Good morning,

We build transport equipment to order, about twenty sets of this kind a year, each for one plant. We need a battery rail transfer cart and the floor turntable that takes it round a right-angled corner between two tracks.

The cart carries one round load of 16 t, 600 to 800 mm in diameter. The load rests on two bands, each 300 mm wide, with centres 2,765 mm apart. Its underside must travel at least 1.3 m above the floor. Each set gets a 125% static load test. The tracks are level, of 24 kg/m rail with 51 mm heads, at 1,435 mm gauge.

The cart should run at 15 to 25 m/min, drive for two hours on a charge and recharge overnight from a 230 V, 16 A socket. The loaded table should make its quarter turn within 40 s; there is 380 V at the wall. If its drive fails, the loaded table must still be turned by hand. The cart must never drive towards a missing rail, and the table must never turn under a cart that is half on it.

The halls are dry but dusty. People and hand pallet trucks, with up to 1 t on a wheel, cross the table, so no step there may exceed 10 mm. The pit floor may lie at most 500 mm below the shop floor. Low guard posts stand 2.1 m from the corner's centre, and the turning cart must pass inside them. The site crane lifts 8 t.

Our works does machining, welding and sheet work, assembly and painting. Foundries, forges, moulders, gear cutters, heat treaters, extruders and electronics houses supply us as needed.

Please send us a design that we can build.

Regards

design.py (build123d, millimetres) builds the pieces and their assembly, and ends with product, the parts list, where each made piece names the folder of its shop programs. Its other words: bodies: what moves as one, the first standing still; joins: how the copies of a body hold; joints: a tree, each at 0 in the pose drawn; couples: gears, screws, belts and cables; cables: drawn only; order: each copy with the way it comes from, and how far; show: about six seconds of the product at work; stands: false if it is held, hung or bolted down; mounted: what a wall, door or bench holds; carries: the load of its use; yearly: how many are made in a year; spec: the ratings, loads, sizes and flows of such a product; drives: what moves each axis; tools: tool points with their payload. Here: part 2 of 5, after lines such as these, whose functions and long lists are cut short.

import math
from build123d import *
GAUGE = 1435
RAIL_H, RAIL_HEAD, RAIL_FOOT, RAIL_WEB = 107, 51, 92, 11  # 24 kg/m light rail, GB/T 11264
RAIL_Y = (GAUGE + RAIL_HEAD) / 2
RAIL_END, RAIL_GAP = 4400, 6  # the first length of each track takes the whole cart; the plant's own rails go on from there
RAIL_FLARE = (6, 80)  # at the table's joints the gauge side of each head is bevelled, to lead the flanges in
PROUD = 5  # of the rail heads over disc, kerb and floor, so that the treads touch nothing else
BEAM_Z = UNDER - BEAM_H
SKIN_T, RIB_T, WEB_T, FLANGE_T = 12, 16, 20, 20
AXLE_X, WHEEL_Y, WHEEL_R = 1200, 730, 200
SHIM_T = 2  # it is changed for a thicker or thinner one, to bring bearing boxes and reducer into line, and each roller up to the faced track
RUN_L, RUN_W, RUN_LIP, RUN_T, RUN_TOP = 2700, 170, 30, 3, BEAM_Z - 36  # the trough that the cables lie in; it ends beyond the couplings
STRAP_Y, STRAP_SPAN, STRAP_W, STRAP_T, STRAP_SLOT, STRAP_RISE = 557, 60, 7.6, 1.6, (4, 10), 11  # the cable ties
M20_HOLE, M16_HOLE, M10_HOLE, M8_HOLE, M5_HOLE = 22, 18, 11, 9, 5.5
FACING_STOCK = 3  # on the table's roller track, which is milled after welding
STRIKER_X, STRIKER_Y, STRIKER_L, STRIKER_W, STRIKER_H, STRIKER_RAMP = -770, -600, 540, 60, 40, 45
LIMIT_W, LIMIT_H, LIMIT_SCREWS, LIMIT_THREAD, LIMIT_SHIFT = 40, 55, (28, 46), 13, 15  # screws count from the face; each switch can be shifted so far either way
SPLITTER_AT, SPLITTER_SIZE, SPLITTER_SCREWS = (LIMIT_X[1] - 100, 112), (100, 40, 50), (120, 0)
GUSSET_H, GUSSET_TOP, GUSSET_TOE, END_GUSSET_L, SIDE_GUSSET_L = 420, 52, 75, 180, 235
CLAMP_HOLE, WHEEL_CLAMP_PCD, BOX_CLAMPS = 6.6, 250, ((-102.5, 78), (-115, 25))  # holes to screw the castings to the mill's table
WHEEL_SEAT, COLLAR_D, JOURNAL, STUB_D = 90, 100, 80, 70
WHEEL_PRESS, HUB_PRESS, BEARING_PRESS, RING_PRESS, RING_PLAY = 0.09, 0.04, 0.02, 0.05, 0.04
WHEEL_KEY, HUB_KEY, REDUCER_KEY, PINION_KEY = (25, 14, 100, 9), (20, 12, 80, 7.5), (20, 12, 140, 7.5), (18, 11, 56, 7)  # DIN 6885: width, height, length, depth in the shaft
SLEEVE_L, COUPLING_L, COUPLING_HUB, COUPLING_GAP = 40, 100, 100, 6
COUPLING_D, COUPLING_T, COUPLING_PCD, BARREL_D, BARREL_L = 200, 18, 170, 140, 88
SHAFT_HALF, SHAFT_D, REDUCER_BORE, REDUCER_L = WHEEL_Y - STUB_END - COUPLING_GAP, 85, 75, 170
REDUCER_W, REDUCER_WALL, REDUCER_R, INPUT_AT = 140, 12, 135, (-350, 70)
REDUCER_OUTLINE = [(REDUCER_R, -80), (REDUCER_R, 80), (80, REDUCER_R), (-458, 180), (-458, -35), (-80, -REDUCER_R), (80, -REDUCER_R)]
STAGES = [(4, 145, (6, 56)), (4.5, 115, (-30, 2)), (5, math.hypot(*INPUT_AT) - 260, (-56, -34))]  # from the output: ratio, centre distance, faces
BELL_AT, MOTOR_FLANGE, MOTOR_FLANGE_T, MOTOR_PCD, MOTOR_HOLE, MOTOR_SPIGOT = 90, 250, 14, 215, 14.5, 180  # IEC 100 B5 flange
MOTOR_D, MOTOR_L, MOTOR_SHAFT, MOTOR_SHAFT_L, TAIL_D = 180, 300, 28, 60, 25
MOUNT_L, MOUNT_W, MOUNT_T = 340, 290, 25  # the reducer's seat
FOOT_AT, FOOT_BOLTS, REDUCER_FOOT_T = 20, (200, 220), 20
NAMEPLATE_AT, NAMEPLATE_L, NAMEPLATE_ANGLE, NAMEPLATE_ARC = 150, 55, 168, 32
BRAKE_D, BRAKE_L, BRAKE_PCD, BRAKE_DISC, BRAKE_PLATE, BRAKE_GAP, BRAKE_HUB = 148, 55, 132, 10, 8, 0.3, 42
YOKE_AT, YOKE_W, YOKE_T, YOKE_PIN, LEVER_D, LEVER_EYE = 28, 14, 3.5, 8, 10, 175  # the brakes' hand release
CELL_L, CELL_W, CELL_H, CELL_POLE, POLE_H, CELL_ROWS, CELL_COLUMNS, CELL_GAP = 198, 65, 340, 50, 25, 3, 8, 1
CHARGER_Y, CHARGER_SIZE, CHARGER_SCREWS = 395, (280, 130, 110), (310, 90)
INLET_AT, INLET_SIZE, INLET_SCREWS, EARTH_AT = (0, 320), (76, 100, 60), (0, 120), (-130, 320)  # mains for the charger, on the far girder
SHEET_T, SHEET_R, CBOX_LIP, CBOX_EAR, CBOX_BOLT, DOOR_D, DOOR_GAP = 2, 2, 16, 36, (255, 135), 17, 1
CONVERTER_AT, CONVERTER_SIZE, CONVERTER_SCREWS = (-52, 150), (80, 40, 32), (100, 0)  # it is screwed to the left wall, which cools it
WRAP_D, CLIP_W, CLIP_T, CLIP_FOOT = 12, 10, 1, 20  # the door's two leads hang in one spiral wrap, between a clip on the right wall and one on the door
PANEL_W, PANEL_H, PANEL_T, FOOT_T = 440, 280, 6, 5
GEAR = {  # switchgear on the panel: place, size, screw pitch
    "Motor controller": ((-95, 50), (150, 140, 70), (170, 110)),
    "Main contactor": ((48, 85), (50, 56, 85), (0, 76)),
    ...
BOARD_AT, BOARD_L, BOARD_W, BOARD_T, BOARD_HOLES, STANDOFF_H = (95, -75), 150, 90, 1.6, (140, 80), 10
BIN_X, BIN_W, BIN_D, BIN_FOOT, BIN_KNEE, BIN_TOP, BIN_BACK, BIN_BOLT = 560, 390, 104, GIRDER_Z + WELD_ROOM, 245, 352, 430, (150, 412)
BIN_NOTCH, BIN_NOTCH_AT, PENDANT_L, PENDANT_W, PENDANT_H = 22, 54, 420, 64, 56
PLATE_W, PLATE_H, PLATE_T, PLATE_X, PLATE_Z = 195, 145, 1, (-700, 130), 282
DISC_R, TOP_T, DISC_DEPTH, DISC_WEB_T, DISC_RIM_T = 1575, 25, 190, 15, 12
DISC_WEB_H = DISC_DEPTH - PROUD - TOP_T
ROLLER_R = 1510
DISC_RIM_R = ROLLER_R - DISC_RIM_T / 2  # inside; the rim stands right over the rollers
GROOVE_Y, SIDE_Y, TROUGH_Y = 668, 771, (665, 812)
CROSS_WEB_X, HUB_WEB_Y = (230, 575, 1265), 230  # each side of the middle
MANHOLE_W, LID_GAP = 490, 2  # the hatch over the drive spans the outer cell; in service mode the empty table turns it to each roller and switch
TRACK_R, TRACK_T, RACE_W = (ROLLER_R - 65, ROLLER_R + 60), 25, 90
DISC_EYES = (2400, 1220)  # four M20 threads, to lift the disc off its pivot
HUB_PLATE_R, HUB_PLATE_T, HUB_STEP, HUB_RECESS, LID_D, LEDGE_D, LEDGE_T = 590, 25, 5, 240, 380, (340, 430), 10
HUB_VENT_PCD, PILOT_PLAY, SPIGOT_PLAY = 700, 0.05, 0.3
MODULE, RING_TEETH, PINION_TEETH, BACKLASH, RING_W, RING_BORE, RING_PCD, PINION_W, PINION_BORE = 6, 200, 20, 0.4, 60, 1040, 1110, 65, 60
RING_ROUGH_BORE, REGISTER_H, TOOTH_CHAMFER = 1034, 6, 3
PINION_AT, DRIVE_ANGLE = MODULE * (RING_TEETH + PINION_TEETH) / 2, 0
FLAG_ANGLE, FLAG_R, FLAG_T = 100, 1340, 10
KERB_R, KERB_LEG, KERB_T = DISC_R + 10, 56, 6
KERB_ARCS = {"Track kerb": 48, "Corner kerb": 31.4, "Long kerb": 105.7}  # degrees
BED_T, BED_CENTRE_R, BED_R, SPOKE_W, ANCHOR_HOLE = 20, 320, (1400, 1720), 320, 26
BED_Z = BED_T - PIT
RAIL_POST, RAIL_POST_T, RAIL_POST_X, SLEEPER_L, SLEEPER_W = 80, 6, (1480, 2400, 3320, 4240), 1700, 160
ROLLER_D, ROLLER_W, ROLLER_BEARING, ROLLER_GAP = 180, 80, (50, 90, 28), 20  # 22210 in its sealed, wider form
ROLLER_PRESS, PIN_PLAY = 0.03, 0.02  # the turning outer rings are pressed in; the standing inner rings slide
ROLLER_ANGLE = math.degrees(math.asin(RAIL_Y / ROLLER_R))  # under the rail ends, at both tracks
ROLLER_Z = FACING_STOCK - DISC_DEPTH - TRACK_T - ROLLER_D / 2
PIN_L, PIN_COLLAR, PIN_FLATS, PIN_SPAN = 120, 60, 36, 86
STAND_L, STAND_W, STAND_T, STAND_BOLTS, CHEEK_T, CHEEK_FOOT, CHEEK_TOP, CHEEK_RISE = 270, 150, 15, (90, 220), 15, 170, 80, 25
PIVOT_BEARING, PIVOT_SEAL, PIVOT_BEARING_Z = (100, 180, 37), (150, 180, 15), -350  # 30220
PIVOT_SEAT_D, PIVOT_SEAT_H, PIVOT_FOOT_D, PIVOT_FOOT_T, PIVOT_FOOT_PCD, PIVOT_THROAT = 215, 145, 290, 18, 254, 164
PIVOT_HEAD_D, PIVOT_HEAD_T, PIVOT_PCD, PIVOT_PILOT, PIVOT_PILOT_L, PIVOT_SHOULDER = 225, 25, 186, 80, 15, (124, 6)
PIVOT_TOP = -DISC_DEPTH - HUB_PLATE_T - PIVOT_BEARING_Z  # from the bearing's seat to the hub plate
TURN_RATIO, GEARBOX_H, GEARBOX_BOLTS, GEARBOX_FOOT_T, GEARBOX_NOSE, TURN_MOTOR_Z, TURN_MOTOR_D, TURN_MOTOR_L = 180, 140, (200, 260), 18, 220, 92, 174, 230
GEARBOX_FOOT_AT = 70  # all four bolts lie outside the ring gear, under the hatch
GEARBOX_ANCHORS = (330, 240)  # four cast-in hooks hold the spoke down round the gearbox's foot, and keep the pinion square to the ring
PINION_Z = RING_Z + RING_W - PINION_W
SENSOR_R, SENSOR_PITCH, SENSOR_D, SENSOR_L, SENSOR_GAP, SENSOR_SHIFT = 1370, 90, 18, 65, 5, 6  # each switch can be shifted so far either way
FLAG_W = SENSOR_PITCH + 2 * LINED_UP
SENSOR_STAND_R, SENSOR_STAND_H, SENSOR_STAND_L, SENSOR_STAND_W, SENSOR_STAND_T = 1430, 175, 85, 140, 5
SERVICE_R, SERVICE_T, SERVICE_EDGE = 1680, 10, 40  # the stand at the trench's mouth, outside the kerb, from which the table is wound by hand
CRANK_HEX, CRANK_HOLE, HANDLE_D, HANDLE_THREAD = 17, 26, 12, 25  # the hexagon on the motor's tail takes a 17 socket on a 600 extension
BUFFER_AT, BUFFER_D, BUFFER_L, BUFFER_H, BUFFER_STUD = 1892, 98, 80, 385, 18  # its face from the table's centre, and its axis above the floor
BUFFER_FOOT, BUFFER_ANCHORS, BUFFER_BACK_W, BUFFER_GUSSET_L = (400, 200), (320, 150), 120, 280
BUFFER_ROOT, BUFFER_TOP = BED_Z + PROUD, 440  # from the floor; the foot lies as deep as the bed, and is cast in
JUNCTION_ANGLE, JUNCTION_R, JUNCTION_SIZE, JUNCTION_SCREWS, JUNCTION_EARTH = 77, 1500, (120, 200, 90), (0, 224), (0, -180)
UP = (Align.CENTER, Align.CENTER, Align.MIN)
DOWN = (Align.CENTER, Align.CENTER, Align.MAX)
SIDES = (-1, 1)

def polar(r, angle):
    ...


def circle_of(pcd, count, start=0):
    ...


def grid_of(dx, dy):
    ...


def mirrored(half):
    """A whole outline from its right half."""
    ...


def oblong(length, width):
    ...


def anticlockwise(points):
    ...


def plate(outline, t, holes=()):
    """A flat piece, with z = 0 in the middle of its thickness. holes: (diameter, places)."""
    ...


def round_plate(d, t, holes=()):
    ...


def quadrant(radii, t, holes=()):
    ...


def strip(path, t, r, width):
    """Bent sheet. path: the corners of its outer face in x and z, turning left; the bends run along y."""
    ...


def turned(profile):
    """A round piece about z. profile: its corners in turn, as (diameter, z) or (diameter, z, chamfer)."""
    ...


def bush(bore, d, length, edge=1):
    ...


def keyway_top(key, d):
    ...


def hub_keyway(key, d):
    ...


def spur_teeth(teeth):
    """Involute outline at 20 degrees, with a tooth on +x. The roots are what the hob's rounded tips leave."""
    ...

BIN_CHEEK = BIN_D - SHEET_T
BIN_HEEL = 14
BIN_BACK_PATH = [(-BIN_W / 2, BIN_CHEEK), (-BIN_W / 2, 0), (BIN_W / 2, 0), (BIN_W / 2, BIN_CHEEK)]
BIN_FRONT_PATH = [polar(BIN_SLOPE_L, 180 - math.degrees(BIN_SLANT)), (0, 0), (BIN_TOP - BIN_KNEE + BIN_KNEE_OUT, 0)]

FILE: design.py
def make_bin_back():
    """The back and both cheeks; y is the height above the rail."""
    notch = (BIN_NOTCH_AT - PENDANT_W / 2 - 1, BIN_NOTCH_AT + PENDANT_W / 2 + 1)
    cheek = [(0, BIN_FOOT), (BIN_HEEL, BIN_FOOT), (BIN_CHEEK, BIN_KNEE), (BIN_CHEEK, BIN_TOP), (notch[1], BIN_TOP), (notch[1], BIN_TOP - BIN_NOTCH), (notch[0], BIN_TOP - BIN_NOTCH), (notch[0], BIN_BACK), (0, BIN_BACK)]
    with BuildPart() as back:
        with BuildSketch(Plane.ZY) as side:
            Polygon(*cheek, align=None)
            fillet([v for v in side.vertices() if (v.X, v.Y) == (BIN_CHEEK, BIN_KNEE)], SHEET_R)
        extrude(amount=BIN_W, both=True)
        add(strip(BIN_BACK_PATH, SHEET_T, SHEET_R, 3 * BIN_BACK), mode=Mode.INTERSECT)
        with Locations(*[(s * BIN_BOLT[0], BIN_BOLT[1]) for s in SIDES]):
            Hole(M8_HOLE / 2)
    return back.part


def make_bin_front():
    return strip(BIN_FRONT_PATH, SHEET_T, SHEET_R, BIN_W)


# ================================================================ turntable disc
def disc_band(radius, y0, y1, t, holes=()):
    """The part of a round plate that lies between two chords."""
    with BuildPart() as band:
        with BuildSketch():
            Circle(radius)
            with Locations((0, (y0 + y1) / 2)):
                Rectangle(3 * radius, y1 - y0, mode=Mode.INTERSECT)
            for d, places in holes:
                with Locations(*places):
                    Circle(d / 2, mode=Mode.SUBTRACT)
        extrude(amount=t / 2, both=True)
    return band.part


def half_chord(y):
    return math.floor(math.sqrt(DISC_RIM_R**2 - y**2) * 10) / 10


def disc_web(length):
    return plate(oblong(length, DISC_WEB_H), DISC_WEB_T)


MANHOLE_X, MANHOLE_L = (CROSS_WEB_X[1] + CROSS_WEB_X[2]) / 2, CROSS_WEB_X[2] - CROSS_WEB_X[1]


def make_middle_top_plate():
    with BuildPart() as top:
        add(disc_band(DISC_R, -GROOVE_Y, GROOVE_Y, TOP_T, [(LID_D + 2 * LID_GAP, [(0, 0)]), (20, grid_of(*DISC_EYES))]))
        with BuildSketch():
            with Locations((MANHOLE_X, 0)):
                RectangleRounded(MANHOLE_L, MANHOLE_W, 20)
        extrude(amount=TOP_T, both=True, mode=Mode.SUBTRACT)
    return top.part


def make_drive_hatch():  # it lies flush, on the four webs of its cell
    with BuildPart() as hatch:
        with BuildSketch():
            RectangleRounded(MANHOLE_L - 2 * LID_GAP, MANHOLE_W - 2 * LID_GAP, 20 - LID_GAP)
        extrude(amount=TOP_T / 2, both=True)
        Hole(10 / 2)  # M10 for a lifting eye
    return hatch.part


def make_side_top_plate():
    return disc_band(DISC_R, SIDE_Y, 2 * DISC_R, TOP_T)


def make_pivot_lid():
    return round_plate(LID_D, TOP_T, [(10, [(0, 0)])])  # M10 for a lifting eye


def make_lid_ledge():
    return round_plate(LEDGE_D[1], LEDGE_T, [(LEDGE_D[0], [(0, 0)])])


def make_rail_seat():
    return disc_band(DISC_RIM_R, *TROUGH_Y, TOP_T)


RIB_ROOT = TROUGH_Y[1] + DISC_WEB_T
RIB_X = {"Long rib": CROSS_WEB_X[0], "Short rib": CROSS_WEB_X[1]}
RIB_L = {name: half_chord(x + DISC_WEB_T / 2) - RIB_ROOT for name, x in RIB_X.items()}


def make_inner_rail_web():
    return disc_web(2 * half_chord(TROUGH_Y[0]))


def make_outer_rail_web():
    return disc_web(2 * half_chord(RIB_ROOT))


def make_cross_web():
    return disc_web(2 * (TROUGH_Y[0] - DISC_WEB_T))


def make_hub_web():
    return disc_web(2 * CROSS_WEB_X[0] - DISC_WEB_T)


def make_short_hub_web():
    return disc_web(CROSS_WEB_X[1] - CROSS_WEB_X[0] - DISC_WEB_T)


def make_long_hub_web():
    return disc_web(MANHOLE_L - DISC_WEB_T)


def make_long_rib():
    return disc_web(RIB_L["Long rib"])


def make_short_rib():
    return disc_web(RIB_L["Short rib"])


RIM_NOTCH = [math.degrees(math.asin(y / DISC_RIM_R)) for y in TROUGH_Y]
RIM_NOTCH_H = RAIL_H - PROUD - TOP_T


def rim_quarter(notched):
    """A quarter of the rim, about +x, standing on z = 0."""
    with BuildPart() as rim:
        with BuildSketch(Plane.XZ.rotated((0, 0, -45))):
            with Locations((DISC_RIM_R, 0)):
                Rectangle(DISC_RIM_T, DISC_WEB_H, align=Align.MIN)
        revolve(axis=Axis.Z, revolution_arc=90)
        if notched:  # for the rails and their flangeways
            with BuildSketch(Plane.XY.offset(DISC_WEB_H - RIM_NOTCH_H)):
                for s in SIDES:
                    Polygon(*anticlockwise([(0, 0), *[polar(2 * DISC_R, s * a) for a in RIM_NOTCH]]), align=None)
            extrude(amount=RIM_NOTCH_H, mode=Mode.SUBTRACT)
    return rim.part


def make_end_rim():
    return rim_quarter(True)


def make_side_rim():
    return rim_quarter(False)


TRACK_CLAMPS = [polar(TRACK_R[0] + 9, a) for a in (4, 18, 45, 72, 86)]  # holes to screw it to the mill's table


def make_roller_track():
    """The race in its underside is milled all round once the disc is welded, parallel to the hub plate's seats."""
    with BuildPart() as track:
        add(quadrant(TRACK_R, TRACK_T, [(CLAMP_HOLE, TRACK_CLAMPS)]))
        with BuildSketch(Plane.XY.offset(-TRACK_T / 2)):
            Circle(ROLLER_R + RACE_W / 2)
            Circle(ROLLER_R - RACE_W / 2, mode=Mode.SUBTRACT)
        extrude(amount=FACING_STOCK, mode=Mode.SUBTRACT)
    return track.part


RING_BOLTS, PIVOT_BOLTS, HUB_VENTS = circle_of(RING_PCD, 12, 15), circle_of(PIVOT_PCD, 6), circle_of(HUB_VENT_PCD, 8, 22.5)
RING_CLAMPS = circle_of(RING_PCD, 6)  # holes to screw the ring to the mill's table
RING_SPIGOT = RING_BORE - SPIGOT_PLAY


def make_hub_plate():
    """The seats of pivot and ring gear lie on z = 0. The pilot's bore and the ring's spigot are cut about one axis, after welding."""
    with BuildPart() as hub:
        add(turned([(PIVOT_PILOT, 0), (HUB_RECESS, 0), (HUB_RECESS, -HUB_STEP), (RING_SPIGOT, -HUB_STEP), (RING_SPIGOT, 0), (2 * HUB_PLATE_R, 0), (2 * HUB_PLATE_R, HUB_PLATE_T), (PIVOT_PILOT, HUB_PLATE_T)]))
        for d, places in ((M16_HOLE, PIVOT_BOLTS), (16, RING_BOLTS), (CLAMP_HOLE, HUB_VENTS)):
            with Locations(*places):
                Hole(d / 2)
    return hub.part


def make_switch_flag():
    with BuildPart() as flag:
        with BuildSketch():
            Circle(TRACK_R[0])
            with Locations((FLAG_R, 0)):
                Rectangle(FLAG_R, FLAG_W, align=(Align.MIN, Align.CENTER), mode=Mode.INTERSECT)
        extrude(amount=FLAG_T / 2, both=True)
    return flag.part


def make_striker():
    """It lies along x, about its own middle. It is the only steel that comes within the travel switches' range, and it turns with the cart."""
    with BuildPart() as striker:
        with BuildSketch(Plane.XZ):
            Trapezoid(STRIKER_L, STRIKER_H, STRIKER_RAMP)
        extrude(amount=STRIKER_W / 2, both=True)
    return striker.part


def make_ring_gear():
    """Its register centres it on the hub plate. The backlash is set through the hatch, in the play of the gearbox's bolts."""
    with BuildPart() as gear:
        extrude(spur_teeth(RING_TEETH), RING_W, dir=(0, 0, 1))
        Hole(RING_ROUGH_BORE / 2)
        with Locations((0, 0, RING_W)):
            Hole(RING_BORE / 2, REGISTER_H)
        fillet(gear.edges().filter_by(GeomType.CIRCLE).filter_by_position(Axis.Z, RING_W - REGISTER_H, RING_W - REGISTER_H).sort_by(SortBy.RADIUS)[-1], 1)
        for d, places in ((M16_HOLE, RING_BOLTS), (CLAMP_HOLE, RING_CLAMPS)):
            with Locations(*places):
                Hole(d / 2)
    return gear.part


PINION_D = MODULE * (PINION_TEETH + 2)
PINION_BLANK = [(PINION_BORE, 0, 1), (PINION_D, 0, TOOTH_CHAMFER), (PINION_D, PINION_W), (PINION_BORE, PINION_W, 1)]  # the chamfer leads its teeth down into the ring's


def make_pinion():
    with BuildPart() as pinion:
        extrude(spur_teeth(PINION_TEETH), PINION_W, dir=(0, 0, 1))
        add(turned([(0, 0), (PINION_BORE + 2, 0), (PINION_BORE, 1), (PINION_BORE, PINION_W - 1), (PINION_BORE + 2, PINION_W), (0, PINION_W)]), mode=Mode.SUBTRACT)
        add(turned([(PINION_D - 2 * TOOTH_CHAMFER, 0), (PINION_D + 2, 0), (PINION_D + 2, TOOTH_CHAMFER + 1)]), mode=Mode.SUBTRACT)
        with PolarLocations(0, 2):
            add(hub_keyway(PINION_KEY, PINION_BORE), mode=Mode.SUBTRACT)
    return pinion.part


PINION_CAP_D, PINION_CAP_T = 80, 8


def make_pinion_cap():
    return round_plate(PINION_CAP_D, PINION_CAP_T, [(M20_HOLE, [(0, 0)])])


# ================================================================ pit
def make_bed_centre():
    return round_plate(2 * BED_CENTRE_R, BED_T, [(16, circle_of(PIVOT_FOOT_PCD, 6))])


GEARBOX_HOLES = [(GEARBOX_FOOT_AT + x, y) for x, y in grid_of(*GEARBOX_BOLTS)]


def make_bed_spoke():
    with BuildPart() as spoke:
        with BuildSketch():
            Circle(BED_R[0])
            Circle(BED_CENTRE_R, mode=Mode.SUBTRACT)
            Rectangle(2 * BED_R[0], SPOKE_W, align=(Align.MIN, Align.CENTER), mode=Mode.INTERSECT)
            with Locations(*[(PINION_AT + x, y) for x, y in GEARBOX_HOLES]):
                Circle(16 / 2, mode=Mode.SUBTRACT)
            with Locations(*[(PINION_AT + GEARBOX_FOOT_AT + x, y) for x, y in grid_of(*GEARBOX_ANCHORS)]):
                Circle(ANCHOR_HOLE / 2, mode=Mode.SUBTRACT)
        extrude(amount=BED_T / 2, both=True)
    return spoke.part


def turned_about(angle, radius, points):
    return [tuple(Vector(radius + x, y).rotate(Axis.Z, angle))[:2] for x, y in points]


def make_bed_segment():
    stands = [p for a in (ROLLER_ANGLE, 90 - ROLLER_ANGLE) for p in turned_about(a, ROLLER_R, grid_of(*STAND_BOLTS))]
    anchors = [polar(BED_R[1] - 45, a) for a in (10, 45, 80)]  # for the hooks that are cast into the pit
    return quadrant(BED_R, BED_T, [(16, stands), (ANCHOR_HOLE, anchors), (5, turned_about(JUNCTION_ANGLE, JUNCTION_R, [*grid_of(*JUNCTION_SCREWS), JUNCTION_EARTH]))])


def kerb(arc):
    """Rolled angle about +x, its top on z = 0."""
    with BuildPart() as angle:
        with BuildSketch(Plane.XZ.rotated((0, 0, -arc / 2))):
            with Locations((KERB_R, 0)):
                Rectangle(KERB_LEG, KERB_T, align=(Align.MIN, Align.MAX))
                Rectangle(KERB_T, KERB_LEG, align=(Align.MIN, Align.MAX))
        revolve(axis=Axis.Z, revolution_arc=arc)
    return angle.part


def make_track_kerb():
    return kerb(KERB_ARCS["Track kerb"])


def make_corner_kerb():
    return kerb(KERB_ARCS["Corner kerb"])


def make_long_kerb():
    return kerb(KERB_ARCS["Long kerb"])


def make_stanchion():
    inner, outer = KERB_R + KERB_T + 0.1, KERB_R + KERB_LEG
    return plate([(inner, BED_Z), (outer, BED_Z), (outer, -PROUD - KERB_T), (inner, -PROUD - KERB_T)], SKIN_T)


RAIL_POST_H = -RAIL_H - BED_Z


def make_rail_post():
    with BuildPart() as post:
        with BuildSketch():
            RectangleRounded(RAIL_POST, RAIL_POST, 2 * RAIL_POST_T)
            RectangleRounded(RAIL_POST - 2 * RAIL_POST_T, RAIL_POST - 2 * RAIL_POST_T, RAIL_POST_T, mode=Mode.SUBTRACT)
        extrude(amount=RAIL_POST_H)
    return post.part


def make_sleeper():
    return plate(oblong(SLEEPER_W, SLEEPER_L), BED_T, [(ANCHOR_HOLE, grid_of(0, SLEEPER_L - 500))])


def make_roller_shim():
    return plate(oblong(STAND_W, STAND_L), SHIM_T, [(M16_HOLE, grid_of(*STAND_BOLTS))])


def make_roller_foot():
    return plate(oblong(STAND_W, STAND_L), STAND_T, [(M16_HOLE, grid_of(*STAND_BOLTS))])


def make_roller_cheek():
    """The pin's axis is the origin; its flats drop into the slot."""
    foot = BED_Z + SHIM_T + STAND_T - ROLLER_Z
    with BuildPart() as cheek:
        add(plate(mirrored([(CHEEK_FOOT / 2, foot), (CHEEK_FOOT / 2, foot + 20), (CHEEK_TOP / 2, CHEEK_RISE)]), CHEEK_T))
        with BuildSketch():
            Circle(PIN_FIT / 2)
            Rectangle(CHEEK_TOP, CHEEK_TOP, align=(Align.CENTER, Align.MIN))
            Rectangle(PIN_FLATS + 0.4, 2 * CHEEK_TOP, mode=Mode.INTERSECT)
        extrude(amount=CHEEK_T, both=True, mode=Mode.SUBTRACT)
    return cheek.part


ROLLER_THROAT, ROLLER_SEAT = 80, ROLLER_BEARING[1] - ROLLER_PRESS
ROLLER = [(ROLLER_SEAT, -ROLLER_W / 2, 1), (ROLLER_D, -ROLLER_W / 2, 3), (ROLLER_D, ROLLER_W / 2, 3), (ROLLER_SEAT, ROLLER_W / 2, 1),
          (ROLLER_SEAT, ROLLER_GAP / 2, 1), (ROLLER_THROAT, ROLLER_GAP / 2), (ROLLER_THROAT, -ROLLER_GAP / 2), (ROLLER_SEAT, -ROLLER_GAP / 2, 1)]
PIN_FIT = ROLLER_BEARING[0] - PIN_PLAY
ROLLER_PIN = [(0, -PIN_L / 2), (PIN_FIT, -PIN_L / 2, 1), (PIN_FIT, -ROLLER_GAP / 2), (PIN_COLLAR, -ROLLER_GAP / 2, 0.5), (PIN_COLLAR, ROLLER_GAP / 2, 0.5), (PIN_FIT, ROLLER_GAP / 2), (PIN_FIT, PIN_L / 2, 1), (0, PIN_L / 2)]


def make_roller():
    return turned(ROLLER)


SPACER_T = (PIN_SPAN - ROLLER_GAP) / 2 - ROLLER_BEARING[2]


def make_roller_spacer():
    return round_plate(PIN_COLLAR, SPACER_T, [(ROLLER_BEARING[0] + 0.8, [(0, 0)])])


def make_roller_pin():
    with BuildPart() as pin:
        add(turned(ROLLER_PIN))
        with Locations(*[(0, sy * (PIN_FLATS + PIN_COLLAR) / 2, sz * (PIN_SPAN + PIN_L) / 2) for sy in SIDES for sz in SIDES]):
            Box(PIN_COLLAR, PIN_COLLAR, PIN_L, mode=Mode.SUBTRACT)
    return pin.part


PIVOT_FLOOR, CUP_SEAT = PIVOT_BEARING_Z - BED_Z, PIVOT_BEARING[1] - RING_PRESS
PIVOT_SEAT = [(PIVOT_THROAT, 0, 1), (PIVOT_FOOT_D, 0, 1), (PIVOT_FOOT_D, PIVOT_FOOT_T, 1), (PIVOT_SEAT_D, PIVOT_FOOT_T), (PIVOT_SEAT_D, PIVOT_SEAT_H, 2),
              (CUP_SEAT, PIVOT_SEAT_H, 1.5), (CUP_SEAT, PIVOT_FLOOR), (PIVOT_THROAT, PIVOT_FLOOR)]
PIVOT_FIT, PIVOT_STEP, GREASE_WAY = PIVOT_BEARING[0] + BEARING_PRESS, PIVOT_BEARING[2] + PIVOT_SHOULDER[1], 9
CENTRE_SHAFT = [(GREASE_WAY, 0), (PIVOT_FIT, 0, 1.5), (PIVOT_FIT, PIVOT_BEARING[2]), (PIVOT_SHOULDER[0], PIVOT_BEARING[2]), (PIVOT_SHOULDER[0], PIVOT_STEP), (PIVOT_SEAL[0], PIVOT_STEP, 2),
                (PIVOT_SEAL[0], PIVOT_TOP - PIVOT_HEAD_T), (PIVOT_HEAD_D, PIVOT_TOP - PIVOT_HEAD_T, 1), (PIVOT_HEAD_D, PIVOT_TOP, 1), (PIVOT_PILOT - PILOT_PLAY, PIVOT_TOP),
                (PIVOT_PILOT - PILOT_PLAY, PIVOT_TOP + PIVOT_PILOT_L, 2), (GREASE_WAY, PIVOT_TOP + PIVOT_PILOT_L)]


def make_pivot_seat():
    with BuildPart() as seat:
        add(turned(PIVOT_SEAT))
        with PolarLocations(PIVOT_FOOT_PCD / 2, 6):
            Hole(M16_HOLE / 2)
    return seat.part


def make_centre_shaft():
    with BuildPart() as shaft:
        add(turned(CENTRE_SHAFT))
        with Locations(*PIVOT_BOLTS):
            Hole(16 / 2)
        with Locations((0, 0, PIVOT_TOP + PIVOT_PILOT_L)):
            Hole(10 / 2, 10)  # M10 x 1 for the grease nipple
    return shaft.part


SENSOR_STAND_PATH = [(0, SENSOR_STAND_H), (0, 0), (SENSOR_STAND_L, 0)]
SENSOR_HOLES = [(SENSOR_STAND_R - SENSOR_R, s * SENSOR_PITCH / 2) for s in SIDES]


def make_sensor_stand():
    with BuildPart() as stand:
        add(strip(SENSOR_STAND_PATH, SENSOR_STAND_T, SENSOR_STAND_T + 1, SENSOR_STAND_W))
        with BuildSketch():
            with Locations(*SENSOR_HOLES):
                SlotCenterToCenter(2 * SENSOR_SHIFT, SENSOR_D + 0.5, rotation=90)
        extrude(amount=SENSOR_STAND_T, mode=Mode.SUBTRACT)
    return stand.part


def make_service_stand():
    """It stands on y = 0. One hole guides the socket on to the motor's tail; the other takes the handle that lifts the brake."""
    left, top = -LEVER_EYE - SERVICE_EDGE, TURN_MOTOR_Z + SERVICE_EDGE
    holes = [(CRANK_HOLE, [(0, TURN_MOTOR_Z)]), (HANDLE_D + 0.5, [(-LEVER_EYE, TURN_MOTOR_Z)])]
    return plate([(left, 0), (SERVICE_EDGE, 0), (SERVICE_EDGE, top), (left, top)], SERVICE_T, holes)


def make_buffer_foot():
    return plate(oblong(*BUFFER_FOOT), BED_T, [(ANCHOR_HOLE, grid_of(*BUFFER_ANCHORS))])


def make_buffer_back():
    """y is the height above the floor. The hole is threaded M16 for the buffer's stud."""
    return plate(mirrored([(BUFFER_BACK_W / 2, BUFFER_ROOT), (BUFFER_BACK_W / 2, BUFFER_TOP)]), BED_T, [(16, [(0, BUFFER_H)])])


def make_buffer_gusset():
    return plate([(0, BUFFER_ROOT), (BUFFER_GUSSET_L, BUFFER_ROOT), (BUFFER_GUSSET_L, GUSSET_TOE), (GUSSET_TOP, BUFFER_TOP), (0, BUFFER_TOP)], RIB_T)


# ================================================================ bought: fasteners, bearings, seals, rails
HEXAGON = {5: (8, 3.5, 4.7), 8: (13, 5.3, 6.8), 10: (16, 6.4, 8.4), 12: (18, 7.5, 10.8), 16: (24, 10, 14.8), 20: (30, 12.5, 18)}  # across flats, head, nut


def hexagon(across, z0, z1, bore=0):
    with BuildPart() as part:
        with BuildSketch(Plane.XY.offset(z0)):
            RegularPolygon(across / 2, 6, major_radius=False)
            if bore:
                Circle(bore / 2, mode=Mode.SUBTRACT)
        extrude(amount=z1 - z0)
    return part.part


def make_bolt(d, length):
    with BuildPart() as bolt:
        add(hexagon(HEXAGON[d][0], 0, HEXAGON[d][1]))
        Cylinder(d / 2, length, align=DOWN)
    return bolt.part


def make_insert_nut(d):
    across, _, height = HEXAGON[d]
    with BuildPart() as nut:
        add(hexagon(across, 0, height, d))
        add(turned([(d, height), (1.4 * d, height), (1.2 * d, 1.2 * d), (d, 1.2 * d)]))
    return nut.part


def make_cap_screw(d, length, head, height):
    with BuildPart() as screw:
        add(turned([(0, -length), (d, -length), (d, 0), (head, 0), (head, height, 0.1 * d), (0, height)]))
        add(hexagon(0.8 * d, height / 2, height), mode=Mode.SUBTRACT)
    return screw.part


def make_button_screw():
    with BuildPart() as screw:
        add(turned([(0, -16), (5, -16), (5, 0), (9.5, 0), (9.5, 0.4), (8.6, 1.1), (3.8, 2.75), (0, 2.75)]))
        add(hexagon(3, 0.8, 2.75), mode=Mode.SUBTRACT)
    return screw.part


TOOTHED_T, SPRING_T = 0.6, 1.2


def make_toothed_washer():
    """DIN 6798 A, pressed flat."""
    with BuildPart() as washer:
        Cylinder(10 / 2, TOOTHED_T, align=UP)
        Hole(5.3 / 2)
        with PolarLocations(5, 12):
            Box(2.4, 0.5, TOOTHED_T, align=UP, mode=Mode.SUBTRACT)
    return washer.part


def make_spring_washer():
    """DIN 127 B, pressed flat."""
    with BuildPart() as washer:
        Cylinder(9.2 / 2, SPRING_T, align=UP)
        Hole(5.1 / 2)
        Box(5, 0.5, SPRING_T, align=(Align.MIN, Align.CENTER, Align.MIN), mode=Mode.SUBTRACT)
    return washer.part


def make_pad_screw():
    with BuildPart() as screw:
        add(turned([(0, -25), (8, -25), (8, -4.96), (17.92, 0), (0, 0)]))
        add(hexagon(5, -3, 0), mode=Mode.SUBTRACT)
    return screw.part


def make_standoff():
    with BuildPart() as standoff:
        add(hexagon(5.5, 0, STANDOFF_H))
        Cylinder(3 / 2, 5, align=DOWN)
        with Locations((0, 0, STANDOFF_H)):
            Hole(3 / 2, 7)
    return standoff.part


def make_eye_bolt():
    with BuildPart() as eye:
        add(turned([(0, -17), (10, -17), (10, 0), (25, 0), (25, 4), (14, 8), (0, 8)]))
        with Locations(Pos(0, 0, 23) * Rot(90, 0, 0)):
            Torus(17.5, 5)
    return eye.part


def make_grease_nipple(d, across):
    with BuildPart() as nipple:
        add(turned([(0, -5.5), (d, -5.5), (d, 3), (4.5, 5), (4.5, 6.5), (6.5, 7.5), (6.5, 8.5), (4, 10.5), (0, 10.5)]))
        add(hexagon(across, 0, 3))
    return nipple.part


def make_key(key):
    """DIN 6885 A, as it lies on the +x side of a shaft along z; its underside is x = 0."""
    with BuildPart() as part:
        with BuildSketch(Plane.YZ):
            SlotOverall(key[2], key[0], rotation=90)
        extrude(amount=key[1])
    return part.part


def raceway(bore, d):
    return d / 2 - 0.1 * (d - bore)


def ring_shoulder(bore, d):
    return bore + 0.27 * (d - bore)


def make_outer_ring(bore, d, width, sealed=False):
    with BuildPart() as ring:
        add(turned([(0, 0), (d, 0, 1.5), (d, width, 1.5), (0, width)]))
        with Locations((0, 0, width / 2)):
            Sphere(raceway(bore, d), mode=Mode.SUBTRACT)
        if sealed:
            with Locations((0, 0, 0.5), (0, 0, width - 2)):
                add(turned(bush(ring_shoulder(bore, d) + 0.1, d - 4, 1.5, 0.3)))
    return ring.part


def make_inner_ring(bore, d, width):
    """The inner ring with its two rows of barrel rollers"""
    with BuildPart() as ring:
        with Locations((0, 0, width / 2)):
            Sphere(raceway(bore, d) - 0.04)
            Box(d, d, 0.82 * width, mode=Mode.INTERSECT)
            Box(d, d, 0.08 * width, mode=Mode.SUBTRACT)
            Cylinder(ring_shoulder(bore, d) / 2, width)
        add(turned([(0, 0), (bore + 3, 0), (bore, 1.5), (bore, width - 1.5), (bore + 3, width), (0, width)]), mode=Mode.SUBTRACT)
    return ring.part


CUP_W, CUP_RACE = 29, (148.8, 165.4)


def make_pivot_cup():
    return turned([(CUP_RACE[0], 0), (PIVOT_BEARING[1], 0, 2), (PIVOT_BEARING[1], CUP_W), (CUP_RACE[1], CUP_W)])


def make_pivot_cone():
    """The inner ring with its taper rollers"""
    bore, _, width = PIVOT_BEARING
    race = [CUP_RACE[0] + (CUP_RACE[1] - CUP_RACE[0]) * z / CUP_W - 0.08 for z in (5, 28)]
    return turned([(bore, 3), (120, 3), (120, 8), (race[0], 5), (race[1], 28), (136, 31), (136, width), (bore, width, 2.5)])


def make_lip_seal(shaft, d, width):
    """Its back lies on z = 0, and its lip points up."""
    gap = d - shaft
    return turned([(shaft + 0.3 * gap, 0), (d, 0, 0.7), (d, width, 0.7), (d - 0.25 * gap, width), (d - 0.25 * gap, 0.28 * width), (shaft + 0.45 * gap, 0.28 * width), (shaft + 0.45 * gap, 0.92 * width),
                   (shaft + 0.25 * gap, 0.92 * width), (shaft, 0.72 * width)])


def rail(y, x0, x1, radius, mode):
    """A rail along x, its head on z = 0, with its ends cut to a circle round the pivot and bevelled there."""
    half = [(RAIL_FOOT / 2, -RAIL_H), (RAIL_FOOT / 2, 8 - RAIL_H), (RAIL_WEB / 2, 20 - RAIL_H), (RAIL_WEB / 2, -32), (RAIL_HEAD / 2, -25), (RAIL_HEAD / 2, 0)]
    (depth, length), corner, way = RAIL_FLARE, math.sqrt(radius**2 - (GAUGE / 2) ** 2), 1 if mode == Mode.INTERSECT else -1
    flare = [(2 * length, -depth), (-length, -depth), (-length, 2 * depth)]
    with BuildPart() as part:
        with BuildSketch(Plane.YZ.offset(x0)) as section:
            with Locations((y, 0)):
                Polygon(*mirrored(half), align=None)
            fillet(section.vertices().group_by(Axis.Y)[-1], 8)
        extrude(amount=x1 - x0)
        Cylinder(radius, 3 * RAIL_H, mode=mode)
        with BuildSketch():
            for sx in SIDES:
                Polygon(*anticlockwise([(sx * (corner - way * u), math.copysign(GAUGE / 2 + v, y)) for u, v in flare]), align=None)
        extrude(amount=-32, mode=Mode.SUBTRACT)
    return part.part


def make_disc_rail():
    return rail(RAIL_Y, -DISC_R, DISC_R, DISC_R, Mode.INTERSECT)


def make_floor_rail(side):
    return rail(side * RAIL_Y, DISC_R / 2, RAIL_END, DISC_R + RAIL_GAP, Mode.SUBTRACT)


# ================================================================ bought: drives
def keyed_shaft(profile, keys):
    """A shaft with its keys in place. keys: (diameter, width, rise, from, to)."""
    with BuildPart() as shaft:
        add(turned(profile))
        for d, width, rise, z0, z1 in keys:
            with Locations((0, 0, z0)):
                Box(d / 2 + rise, width - 0.04, z1 - z0, align=(Align.MIN, Align.CENTER, Align.MIN))
    return shaft.part


SLEEVE_D, INPUT_D, LAYSHAFT_D, MESH = 100, 45, 40, 0.2
MOTOR_KEY = (8, 7, 50, 4)
INSIDE = REDUCER_W / 2 - REDUCER_WALL - 0.1
REDUCER_SHAFTS = [tuple(Vector(INPUT_AT).normalized() * sum(stage[1] for stage in STAGES[:k]))[:2] for k in range(4)]
FOOT_TOP = BEAM_Z - MOUNT_T - SHIM_T - WHEEL_R
REDUCER_FOOT = Pos(FOOT_AT, FOOT_TOP) * Rot(90, 0, 0)

def make_reducer_case():
    """Split case of three helical stages, which hangs by its foot. The output is the z axis, and the motor stands at +z."""
    half = REDUCER_W / 2
    with BuildPart() as case:
        for grow, reach, mode in ((0, half, Mode.ADD), (10, 12, Mode.ADD), (-REDUCER_WALL, half - REDUCER_WALL, Mode.SUBTRACT)):  # body, split flange, oil room
            with BuildSketch() as outline:
                Polygon(*REDUCER_OUTLINE, align=None)
                fillet(outline.vertices(), 20)
                if grow:
                    offset(amount=grow)
            extrude(amount=reach, both=True, mode=mode)
        with Locations(REDUCER_FOOT):
            Box(FOOT_BOLTS[0] + 50, FOOT_BOLTS[1] + 50, REDUCER_FOOT_T, align=UP)
            with GridLocations(FOOT_BOLTS[0] / 2, 0, 2, 1):
                Box(20, REDUCER_W, FOOT_TOP - REDUCER_R + 5, align=UP)  # legs
            Box(FOOT_BOLTS[0] / 2, 24, FOOT_TOP - REDUCER_R, align=UP)
            with Locations(*grid_of(*FOOT_BOLTS)):
                Cylinder(M16_HOLE / 2, REDUCER_FOOT_T, align=UP, mode=Mode.SUBTRACT)
        for at, d in zip(REDUCER_SHAFTS, (170, 100, 85, 85)):
            with Locations((*at, half), Pos(*at, -half) * Rot(180, 0, 0)):
                Cylinder(d / 2, 13, align=UP)  # bearing covers
        with Locations(INPUT_AT):
            add(turned([(0, half), (MOTOR_FLANGE, half), (MOTOR_FLANGE, BELL_AT), (MOTOR_SPIGOT, BELL_AT), (MOTOR_SPIGOT, BELL_AT - 6), (0, BELL_AT - 6)]))
            with Locations(*[(x, y, BELL_AT) for x, y in circle_of(MOTOR_PCD, 4, 45)]):
                Hole(12 / 2, 20)
        for at, d, top in zip(REDUCER_SHAFTS[1:], (LAYSHAFT_D, LAYSHAFT_D, INPUT_D), (half + 3, half + 3, BELL_AT)):
            with Locations((*at, -half - 3)):
                Cylinder(d / 2 + 0.05, top + half + 3, align=UP, mode=Mode.SUBTRACT)
        with Locations((-200, 125, -half), (-80, -100, -half), (100, -50, -half)):
            add(hexagon(24, -12, 0))  # breather, drain and level plug
        Hole(SLEEVE_D / 2 + 0.05)
    return case.part


def blank(stage, wheel, d):
    """A gear of the reducer as its pitch cylinder, on a shaft of that diameter."""
    ratio, distance, (z0, z1) = STAGES[stage]
    pitch = 2 * distance * (ratio if wheel else 1) / (ratio + 1) - MESH
    return [(d, z0), (pitch, z0), (pitch, z1), (d, z1)]


def make_reducer_output():
    half = REDUCER_L / 2
    with BuildPart() as output:
        add(turned([(REDUCER_BORE, -half, 1), (SLEEVE_D, -half, 1), (SLEEVE_D, -INSIDE), (SLEEVE_D + 10, -INSIDE), (SLEEVE_D + 10, -40), (SLEEVE_D, -40), *blank(0, True, SLEEVE_D)[:3],
                    (SLEEVE_D + 10, STAGES[0][2][1]), (SLEEVE_D + 10, INSIDE), (SLEEVE_D, INSIDE), (SLEEVE_D, half, 1), (REDUCER_BORE, half, 1)]))
        add(hub_keyway(REDUCER_KEY, REDUCER_BORE), mode=Mode.SUBTRACT)
    return output.part


def make_layshaft(stage):
    """It carries that stage's pinion, and the wheel of the next."""
    end = REDUCER_W / 2 + 2.9
    return turned([(0, -end), (LAYSHAFT_D, -end), *blank(stage + 1, True, LAYSHAFT_D), *blank(stage, False, LAYSHAFT_D), (LAYSHAFT_D, end), (0, end)])


def make_reducer_input():
    end, top, floor = REDUCER_W / 2 + 2.9, BELL_AT - 8, BELL_AT - MOTOR_SHAFT_L - 2
    with BuildPart() as shaft:
        add(turned([(0, -end), (INPUT_D, -end), (INPUT_D, -INSIDE), (30, -INSIDE), *blank(2, False, 30), (30, 10), (56, 10), (56, INSIDE), (INPUT_D, INSIDE), (INPUT_D, top), (MOTOR_SHAFT, top, 1),
                    (MOTOR_SHAFT, floor), (0, floor)]))
        with Locations((0, 0, floor)):
            Box(keyway_top(MOTOR_KEY, MOTOR_SHAFT), MOTOR_KEY[0], MOTOR_SHAFT_L, align=(Align.MIN, Align.CENTER, Align.MIN), mode=Mode.SUBTRACT)
    return shaft.part


COUPLING_BOLTS, COUPLING_TEETH, MESH_AT, MESH_W = circle_of(COUPLING_PCD, 6), 32, 58, 14


def coupling_teeth(inner, outer, play):
    step = 360 / COUPLING_TEETH
    return [polar(d / 2, (k + f) * step + math.copysign(play, f)) for k in range(COUPLING_TEETH) for d, f in ((inner, -0.34), (outer, -0.14), (outer, 0.14), (inner, 0.34))]


def make_coupling_hub():
    """z = 0 is the middle of the coupling. The hub rocks and slides in its sleeve, so that the two shafts need not be in line."""
    with BuildPart() as hub:
        with BuildSketch(Plane.XY.offset(MESH_AT)):
            Polygon(*coupling_teeth(108, 121, 0), align=None)
        extrude(amount=MESH_W)
        with Locations((0, 0, COUPLING_GAP / 2)):
            add(turned([(0, 0), (COUPLING_HUB, 0, 1), (COUPLING_HUB, COUPLING_L, 1), (0, COUPLING_L)]))
        Hole(STUB_D / 2)
        add(hub_keyway(HUB_KEY, STUB_D), mode=Mode.SUBTRACT)
    return hub.part


def make_coupling_sleeve():
    with BuildPart() as sleeve:
        add(turned([(124, 0), (COUPLING_D, 0, 1), (COUPLING_D, COUPLING_T, 1), (BARREL_D, COUPLING_T), (BARREL_D, BARREL_L, 3), (COUPLING_HUB + 0.1, BARREL_L, 2), (COUPLING_HUB + 0.1, BARREL_L - 8, 2),
                    (124, BARREL_L - 8)]))
        with BuildSketch(Plane.XY.offset(MESH_AT - MESH_W)):
            Circle(126 / 2)
            Polygon(*coupling_teeth(109.5, 122.5, 0.05), align=None, mode=Mode.SUBTRACT)
        extrude(amount=2 * MESH_W + 4)
        with Locations(*COUPLING_BOLTS):
            Hole(12.1 / 2)  # reamed: the bolts centre the two sleeves, which have no spigot
    return sleeve.part


BRAKE_SCREWS = circle_of(BRAKE_PCD, 3, 90)
TERMINAL_AT, TERMINAL_H = 210, 135


def make_travel_motor_case():
    """The flange's face is z = 0, and the body runs up from it."""
    with BuildPart() as case:
        add(turned([(30.1, -4), (MOTOR_SPIGOT - 0.1, -4, 1), (MOTOR_SPIGOT - 0.1, 0), (MOTOR_FLANGE, 0), (MOTOR_FLANGE, MOTOR_FLANGE_T, 1), (MOTOR_D, MOTOR_FLANGE_T), (MOTOR_D, MOTOR_L - 70), (MOTOR_D + 4, MOTOR_L - 70),
                    (MOTOR_D + 4, MOTOR_L - 25), (MOTOR_D, MOTOR_L - 25), (MOTOR_D, MOTOR_L, 6), (30.1, MOTOR_L), (30.1, MOTOR_L - 22), (150, MOTOR_L - 22), (150, 190), (112, 190), (112, 50), (150, 50), (150, 20), (30.1, 20)]))
        with Locations((0, MOTOR_D / 2 - 12, TERMINAL_AT)):
            Box(90, TERMINAL_H + 12 - MOTOR_D / 2, 90, align=(Align.CENTER, Align.MIN, Align.CENTER))
        with Locations(*[(x, y, MOTOR_FLANGE_T) for x, y in circle_of(MOTOR_PCD, 4, 45)]):
            Hole(MOTOR_HOLE / 2, MOTOR_FLANGE_T)
        with Locations(*[(x, y, MOTOR_L) for x, y in BRAKE_SCREWS]):
            Hole(6 / 2, 16)
    return case.part


def make_motor_nameplate():
    with BuildPart() as label:
        with BuildSketch(Plane.XZ.rotated((0, 0, NAMEPLATE_ANGLE - NAMEPLATE_ARC / 2))):
            with Locations((MOTOR_D / 2, NAMEPLATE_AT)):
                Rectangle(PLATE_T, NAMEPLATE_L, align=(Align.MIN, Align.CENTER))
        revolve(axis=Axis.Z, revolution_arc=NAMEPLATE_ARC)
    return label.part


def make_travel_motor_armature():
    tail = MOTOR_L + 30
    profile = [(0, -MOTOR_SHAFT_L), (MOTOR_SHAFT - 0.02, -MOTOR_SHAFT_L, 1), (MOTOR_SHAFT - 0.02, -4), (30, -4), (30, 20.1), (40, 20.1), (40, 30), (110, 45), (110, 195), (70, 215), (70, 262), (40, 262),
               (40, MOTOR_L - 22.1), (30, MOTOR_L - 22.1), (30, MOTOR_L - 0.1), (TAIL_D - 0.02, MOTOR_L - 0.1), (TAIL_D - 0.02, tail, 1), (0, tail)]
    return keyed_shaft(profile, [(MOTOR_SHAFT, 8, 3, 5 - MOTOR_SHAFT_L, -9), (TAIL_D, 8, 3, MOTOR_L + 2, tail - 3)])


YOKE_PINS = [Rot(0, 0, a) * Pos(BRAKE_D / 2, 0, YOKE_AT) * Rot(0, 90, 0) for a in (0, 180)]


def make_brake_body():
    low = BRAKE_DISC + BRAKE_PLATE + BRAKE_GAP
    with BuildPart() as body:
        add(turned([(BRAKE_HUB + 1, low), (BRAKE_D, low), (BRAKE_D, BRAKE_L, 1.5), (95, BRAKE_L), (95, BRAKE_L - 1), (BRAKE_HUB + 1, BRAKE_L - 1)]))
        with Locations(*BRAKE_SCREWS):
            Cylinder(11 / 2, low, align=UP)
            Hole(6.4 / 2)
        with Locations(*YOKE_PINS):
            Cylinder(YOKE_PIN / 2, YOKE_PIN, align=DOWN, mode=Mode.SUBTRACT)
    return body.part


def make_release_lever():
    """The brake's yoke and lever, along +y. Pulled away from the motor it lifts the plate, and the brake's springs bring it back; it is drawn at rest"""
    inner = BRAKE_D / 2 + 1
    with BuildPart() as lever:
        with BuildSketch(Plane.XY.offset(YOKE_AT)):
            Circle(inner + YOKE_T)
            Circle(inner, mode=Mode.SUBTRACT)
            with Locations((0, -YOKE_PIN)):
                Rectangle(2 * BRAKE_D, BRAKE_D, align=(Align.CENTER, Align.MIN), mode=Mode.INTERSECT)
        extrude(amount=YOKE_W / 2, both=True)
        with Locations(*[pin * Pos(0, 0, YOKE_T) for pin in YOKE_PINS]):
            Cylinder(YOKE_PIN / 2, YOKE_PIN + YOKE_T, align=DOWN)
        with Locations(Pos(0, inner + 1, YOKE_AT) * Rot(-90, 0, 0)):
            Cylinder(LEVER_D / 2, LEVER_EYE - inner, align=UP)
        with Locations((0, LEVER_EYE, YOKE_AT)):
            Cylinder(LEVER_D, YOKE_W)
            Hole(4 / 2)
    return lever.part


def make_release_handle():
    """The T-handle in its bulkhead bush, whose wire pulls the table's release lever."""
    with BuildPart() as handle:
        add(panel_body(HANDLE_D, HANDLE_THREAD, [(20, 0), (20, 6, 1), (8, 6), (8, 45)]))
        with Locations(Pos(0, 0, 45) * Rot(0, 90, 0)):
            Cylinder(9, 80)
    return handle.part


def make_buffer():
    """It stands on z = 0, with its stud below."""
    return turned([(0, -BUFFER_STUD), (16, -BUFFER_STUD), (16, 0), (BUFFER_D, 0), (BUFFER_D, BUFFER_L, 5), (0, BUFFER_L)])


def make_handle_nut():
    return hexagon(HEXAGON[HANDLE_D][0], 0, HEXAGON[HANDLE_D][2], HANDLE_D)


def make_brake_plate():
    with BuildPart() as armature:
        with Locations((0, 0, BRAKE_DISC + 0.02)):
            add(turned(bush(BRAKE_HUB + 1, BRAKE_D - 1, BRAKE_PLATE, 0.3)))
        with Locations(*BRAKE_SCREWS):
            Hole(11.4 / 2)
    return armature.part


def make_brake_disc():
    with BuildPart() as disc:
        add(turned([(TAIL_D, 0.02), (119, 0.02), (119, BRAKE_DISC), (BRAKE_HUB, BRAKE_DISC), (BRAKE_HUB, 25), (TAIL_D, 25)]))
        add(hub_keyway(MOTOR_KEY, TAIL_D), mode=Mode.SUBTRACT)
    return disc.part


WORM_D, WORM_L, OUTPUT_D, OUTPUT_THREAD = 30, 100, 70, 42  # centre hole DIN 332 M20
PINION_SEAT_Z = PINION_Z - BED_Z


def make_gearbox_case():
    """It stands on z = 0; the output rises along z and the motor lies along +x."""
    with BuildPart() as case:
        with BuildSketch():
            with Locations((GEARBOX_FOOT_AT, 0)):
                RectangleRounded(GEARBOX_BOLTS[0] + 50, GEARBOX_BOLTS[1] + 44, 15)
        extrude(amount=GEARBOX_FOOT_T)
        Cylinder(108, GEARBOX_H - 6, align=UP)
        Cylinder(70, GEARBOX_H, align=UP)
        with Locations((60, 0, 0)):
            Box(GEARBOX_NOSE - 90, 150, GEARBOX_H - 6, align=(Align.MIN, Align.CENTER, Align.MIN))
        with Locations(Pos(GEARBOX_NOSE, 0, TURN_MOTOR_Z) * Rot(0, 90, 0)):
            Cylinder(80, 40, align=DOWN)
            Hole(WORM_D / 2 + 0.05, WORM_L + 20)
        add(turned([(0, 8), (OUTPUT_D + 0.1, 8), (OUTPUT_D + 0.1, 25), (196, 25), (196, 112), (OUTPUT_D + 0.1, 112), (OUTPUT_D + 0.1, GEARBOX_H), (0, GEARBOX_H)]), mode=Mode.SUBTRACT)
        with Locations(*GEARBOX_HOLES):
            Hole(M16_HOLE / 2)
    return case.part


def make_gearbox_output():
    """The output shaft with its two keys, and the blank of its worm wheel."""
    top, wheel = PINION_SEAT_Z + PINION_W, 2 * (GEARBOX_NOSE - WORM_L - 26)
    profile = [(0, 9), (OUTPUT_D, 9), (OUTPUT_D, 25.1), (80, 25.1), (80, 70), (wheel, 70), (wheel, 105), (80, 105), (80, 111.9), (OUTPUT_D, 111.9), (OUTPUT_D, PINION_SEAT_Z),
               (PINION_BORE - 0.02, PINION_SEAT_Z), (PINION_BORE - 0.02, top, 1), (0, top)]
    with BuildPart() as shaft:
        with PolarLocations(0, 2):
            add(keyed_shaft(profile, [(PINION_BORE, PINION_KEY[0], PINION_KEY[1] - PINION_KEY[3], top - 4 - PINION_KEY[2], top - 4)]))
        with Locations((0, 0, top)):
            Hole(20 / 2, OUTPUT_THREAD)
    return shaft.part


def make_turn_motor_case():
    with BuildPart() as case:
        add(turned([(WORM_D + 0.1, 0), (160, 0), (160, 12), (146, 12), (146, TURN_MOTOR_L - 14), (160, TURN_MOTOR_L - 14), (160, TURN_MOTOR_L), (WORM_D + 0.1, TURN_MOTOR_L), (WORM_D + 0.1, TURN_MOTOR_L - 20),
                    (130, TURN_MOTOR_L - 20), (130, 175), (82, 175), (82, 55), (130, 55), (130, 20), (WORM_D + 0.1, 20)]))
        with Locations((0, 0, TURN_MOTOR_L / 2)):
            with PolarLocations(72 + (TURN_MOTOR_D - 144) / 4, 20):
                Box((TURN_MOTOR_D - 144) / 2, 3, TURN_MOTOR_L - 50)
        with Locations((0, 68, TURN_MOTOR_L / 2)):
            Box(98, TERMINAL_H - 68, 98, align=(Align.CENTER, Align.MIN, Align.CENTER))
        with Locations(*[(x, y, TURN_MOTOR_L) for x, y in BRAKE_SCREWS]):
            Hole(6 / 2, 13)
    return case.part


FAN_AT = TURN_MOTOR_L + BRAKE_L + 12


def make_turn_motor_rotor():
    """The rotor, with the gearbox's first pinion on its nose and a hexagon for winding by hand on its tail."""
    nose, tail = -WORM_L - 25, FAN_AT + 20
    profile = [(0, nose), (20, nose), (20, 1 - WORM_L), (WORM_D, 1 - WORM_L), (WORM_D, 20.1), (40, 20.1), (40, 52), (81, 52), (81, 178), (40, 178), (40, TURN_MOTOR_L - 20.1), (WORM_D, TURN_MOTOR_L - 20.1),
               (WORM_D, TURN_MOTOR_L - 0.1), (TAIL_D - 0.02, TURN_MOTOR_L - 0.1), (TAIL_D - 0.02, tail, 1), (0, tail)]
    with BuildPart() as rotor:
        add(keyed_shaft(profile, [(TAIL_D, 8, 3, TURN_MOTOR_L + 2, TURN_MOTOR_L + 24)]))
        add(hexagon(CRANK_HEX, tail, tail + 10))
    return rotor.part


def make_motor_fan():
    with BuildPart() as fan:
        add(turned([(TAIL_D - 0.04, 0), (140, 0), (140, 3), (40, 3), (40, 20), (TAIL_D - 0.04, 20)]))
        with Locations((0, 0, 3)):
            with PolarLocations(44, 8):
                Box(50, 2.5, 17, align=UP)
    return fan.part


def make_fan_cowl():
    top = FAN_AT + 32
    with BuildPart() as cowl:
        add(turned([(159.94, TURN_MOTOR_L - 12), (163, TURN_MOTOR_L - 12), (163, top, 8), (0, top), (0, top - 1.5), (159.94, top - 1.5, 7)]))
        with Locations((0, 0, top)):
            with PolarLocations(42, 12):
                Box(44, 7, 4, mode=Mode.SUBTRACT)
        with Locations(Pos(0, 80, TURN_MOTOR_L + 35) * Rot(90, 0, 0)):
            Cylinder(6, 10, mode=Mode.SUBTRACT)  # for the brake's lead
        with Locations((0, -80, TURN_MOTOR_L + YOKE_AT + 25)):
            Box(LEVER_D + 4, 10, TURN_MOTOR_L, align=DOWN, mode=Mode.SUBTRACT)  # for its lever
        Hole(CRANK_HOLE / 2)
    return cowl.part


# ================================================================ bought: electrics
def make_cell():
    with BuildPart() as cell:
        with BuildSketch():
            RectangleRounded(CELL_W, CELL_L, 4)
        extrude(amount=CELL_H)
        with Locations((0, 0, CELL_H)):
            Cylinder(17, 18, align=UP)  # relief valve
            with Locations(*grid_of(0, 2 * CELL_POLE)):
                Cylinder(12, POLE_H, align=UP)
    return cell.part


def footed(size, pitch, studs=(), fins=0):
    """A unit on a foot with screw holes. studs: its power terminals, on top."""
    with BuildPart() as unit:
        Box(*size, align=UP)
        fillet(unit.edges().filter_by(Axis.Z), 4)
        Box(max(size[0], pitch[0] + 16), max(size[1], pitch[1] + 16), FOOT_T, align=UP)
        if fins:
            with Locations((0, 0, size[2])):
                with GridLocations(size[0] / (fins + 1), 0, fins, 1):
                    Box(size[0] / (fins + 1) / 2, size[1], 16, mode=Mode.SUBTRACT)
        for x, y in studs:
            with Locations((x, y, size[2])):
                Cylinder(8, STUD_H, align=UP)
        with Locations(*grid_of(*pitch)):
            Hole(M5_HOLE / 2)
    return unit.part


STUD_H = 12
STUDS = {"Motor controller": {"B+": (55, 45), "B-": (55, -15), "M1": (-45, -45), "M2": (-15, -45)}, "Main contactor": {"in": (0, -15), "out": (0, 15)}, "Fuse holder": {"in": (-25, 0), "out": (25, 0)},
         "Control fuse": {"in": (22, 0), "out": (0, 0), "minus": (-22, 0)}}


def make_switchgear(name):
    return footed(*GEAR[name][1:], STUDS.get(name, {}).values())


def make_converter():
    return footed(CONVERTER_SIZE, CONVERTER_SCREWS, fins=5)


LIMIT_PORTS = [Pos(0, LIMIT_W / 2, at) * Rot(-90, 0, 0) for at in LIMIT_SCREWS]


def make_travel_switch():
    """Its face is z = 0, and its lead leaves at the top"""
    with BuildPart() as switch:
        Box(LIMIT_W, LIMIT_W, LIMIT_H, align=UP)
        fillet(switch.edges().filter_by(Axis.Z), 4)
        with Locations(*LIMIT_PORTS):
            Cylinder(5 / 2, LIMIT_THREAD, align=DOWN, mode=Mode.SUBTRACT)
    return switch.part


def make_switch_splitter():
    return footed(SPLITTER_SIZE, SPLITTER_SCREWS)


def make_cable_strap():
    """A cable tie, as it is drawn shut over the cables and under the trough, whose underside is z = 0"""
    high = RUN_T + STRAP_RISE
    with BuildPart() as strap:
        with BuildSketch(Plane.XZ):
            with Locations((0, high / 2)):
                RectangleRounded(STRAP_SPAN + STRAP_SLOT[0] / 2, high + 2 * STRAP_T, STRAP_T)
                Rectangle(STRAP_SPAN + STRAP_SLOT[0] / 2 - 2 * STRAP_T, high, mode=Mode.SUBTRACT)
        extrude(amount=STRAP_W / 2, both=True)
        Box(12, 12, 8, align=DOWN)  # head
    return strap.part


CLIP_AT = CLIP_T + WRAP_D / 2


def make_door_clip():
    """Its foot is spot welded before coating; its soft tongue is bent round the leads, which run along y"""
    with BuildPart() as clip:
        with BuildSketch(Plane.XZ):
            with Locations((0, CLIP_AT)):
                Circle(CLIP_AT)
                Circle(WRAP_D / 2, mode=Mode.SUBTRACT)
            Rectangle(CLIP_FOOT, 3 * CLIP_T, align=Align.MIN, mode=Mode.SUBTRACT)
            Rectangle(CLIP_FOOT, CLIP_T, align=Align.MIN)
        extrude(amount=CLIP_W / 2, both=True)
    return clip.part


def make_charger():
    return footed(CHARGER_SIZE, CHARGER_SCREWS, fins=11)


GLAND_THREAD = 9
JUNCTION_PORTS = [(d, Plane((-JUNCTION_SIZE[0] / 2, y, z), (0, 1, 0), (-1, 0, 0)).location) for d, y, z in ((20, 0, 45), *[(12, y, 20) for y in (40, 70, -70, -40)])]  # motor, then the switches
INLET_PORTS = [(20, Plane((0, INLET_SIZE[1] / 2, 40), (1, 0, 0), (0, 1, 0)).location), (12, Plane((INLET_SIZE[0] / 2, 0, 25), (0, 1, 0), (1, 0, 0)).location)]  # charger, earth


def ported(size, pitch, ports):
    """A box on a foot, with threads for its glands."""
    with BuildPart() as box:
        add(footed(size, pitch))
        for d, port in ports:
            with Locations(port):
                Cylinder(d / 2, GLAND_THREAD + 3, align=DOWN, mode=Mode.SUBTRACT)
    return box.part


def make_mains_inlet():
    with BuildPart() as inlet:
        add(ported(INLET_SIZE, INLET_SCREWS, INLET_PORTS))
        with Locations((0, 0, INLET_SIZE[2])):
            add(turned([(0, 0), (56, 0), (56, 6), (47.5, 6), (47.5, 37), (43.5, 37), (43.5, 2), (0, 2)]))  # IEC 60309 shroud for 16 A, 2 poles and earth
            with Locations(*circle_of(17.5, 3, -90)):
                Cylinder(5 / 2, 36, align=UP)
    return inlet.part


LUG_T, LUG_BARREL, LUG_L = 0.8, 4, 11.3


def make_earth_lug():
    with BuildPart() as lug:
        with BuildSketch():
            Circle(9.5 / 2)
            Rectangle(7, 3.4, align=(Align.MIN, Align.CENTER))
            Circle(5.3 / 2, mode=Mode.SUBTRACT)
        extrude(amount=LUG_T)
        with Locations(Pos(LUG_L, 0, LUG_BARREL / 2) * Rot(0, 90, 0)):
            Cylinder(LUG_BARREL / 2, 4.8, align=DOWN)
    return lug.part
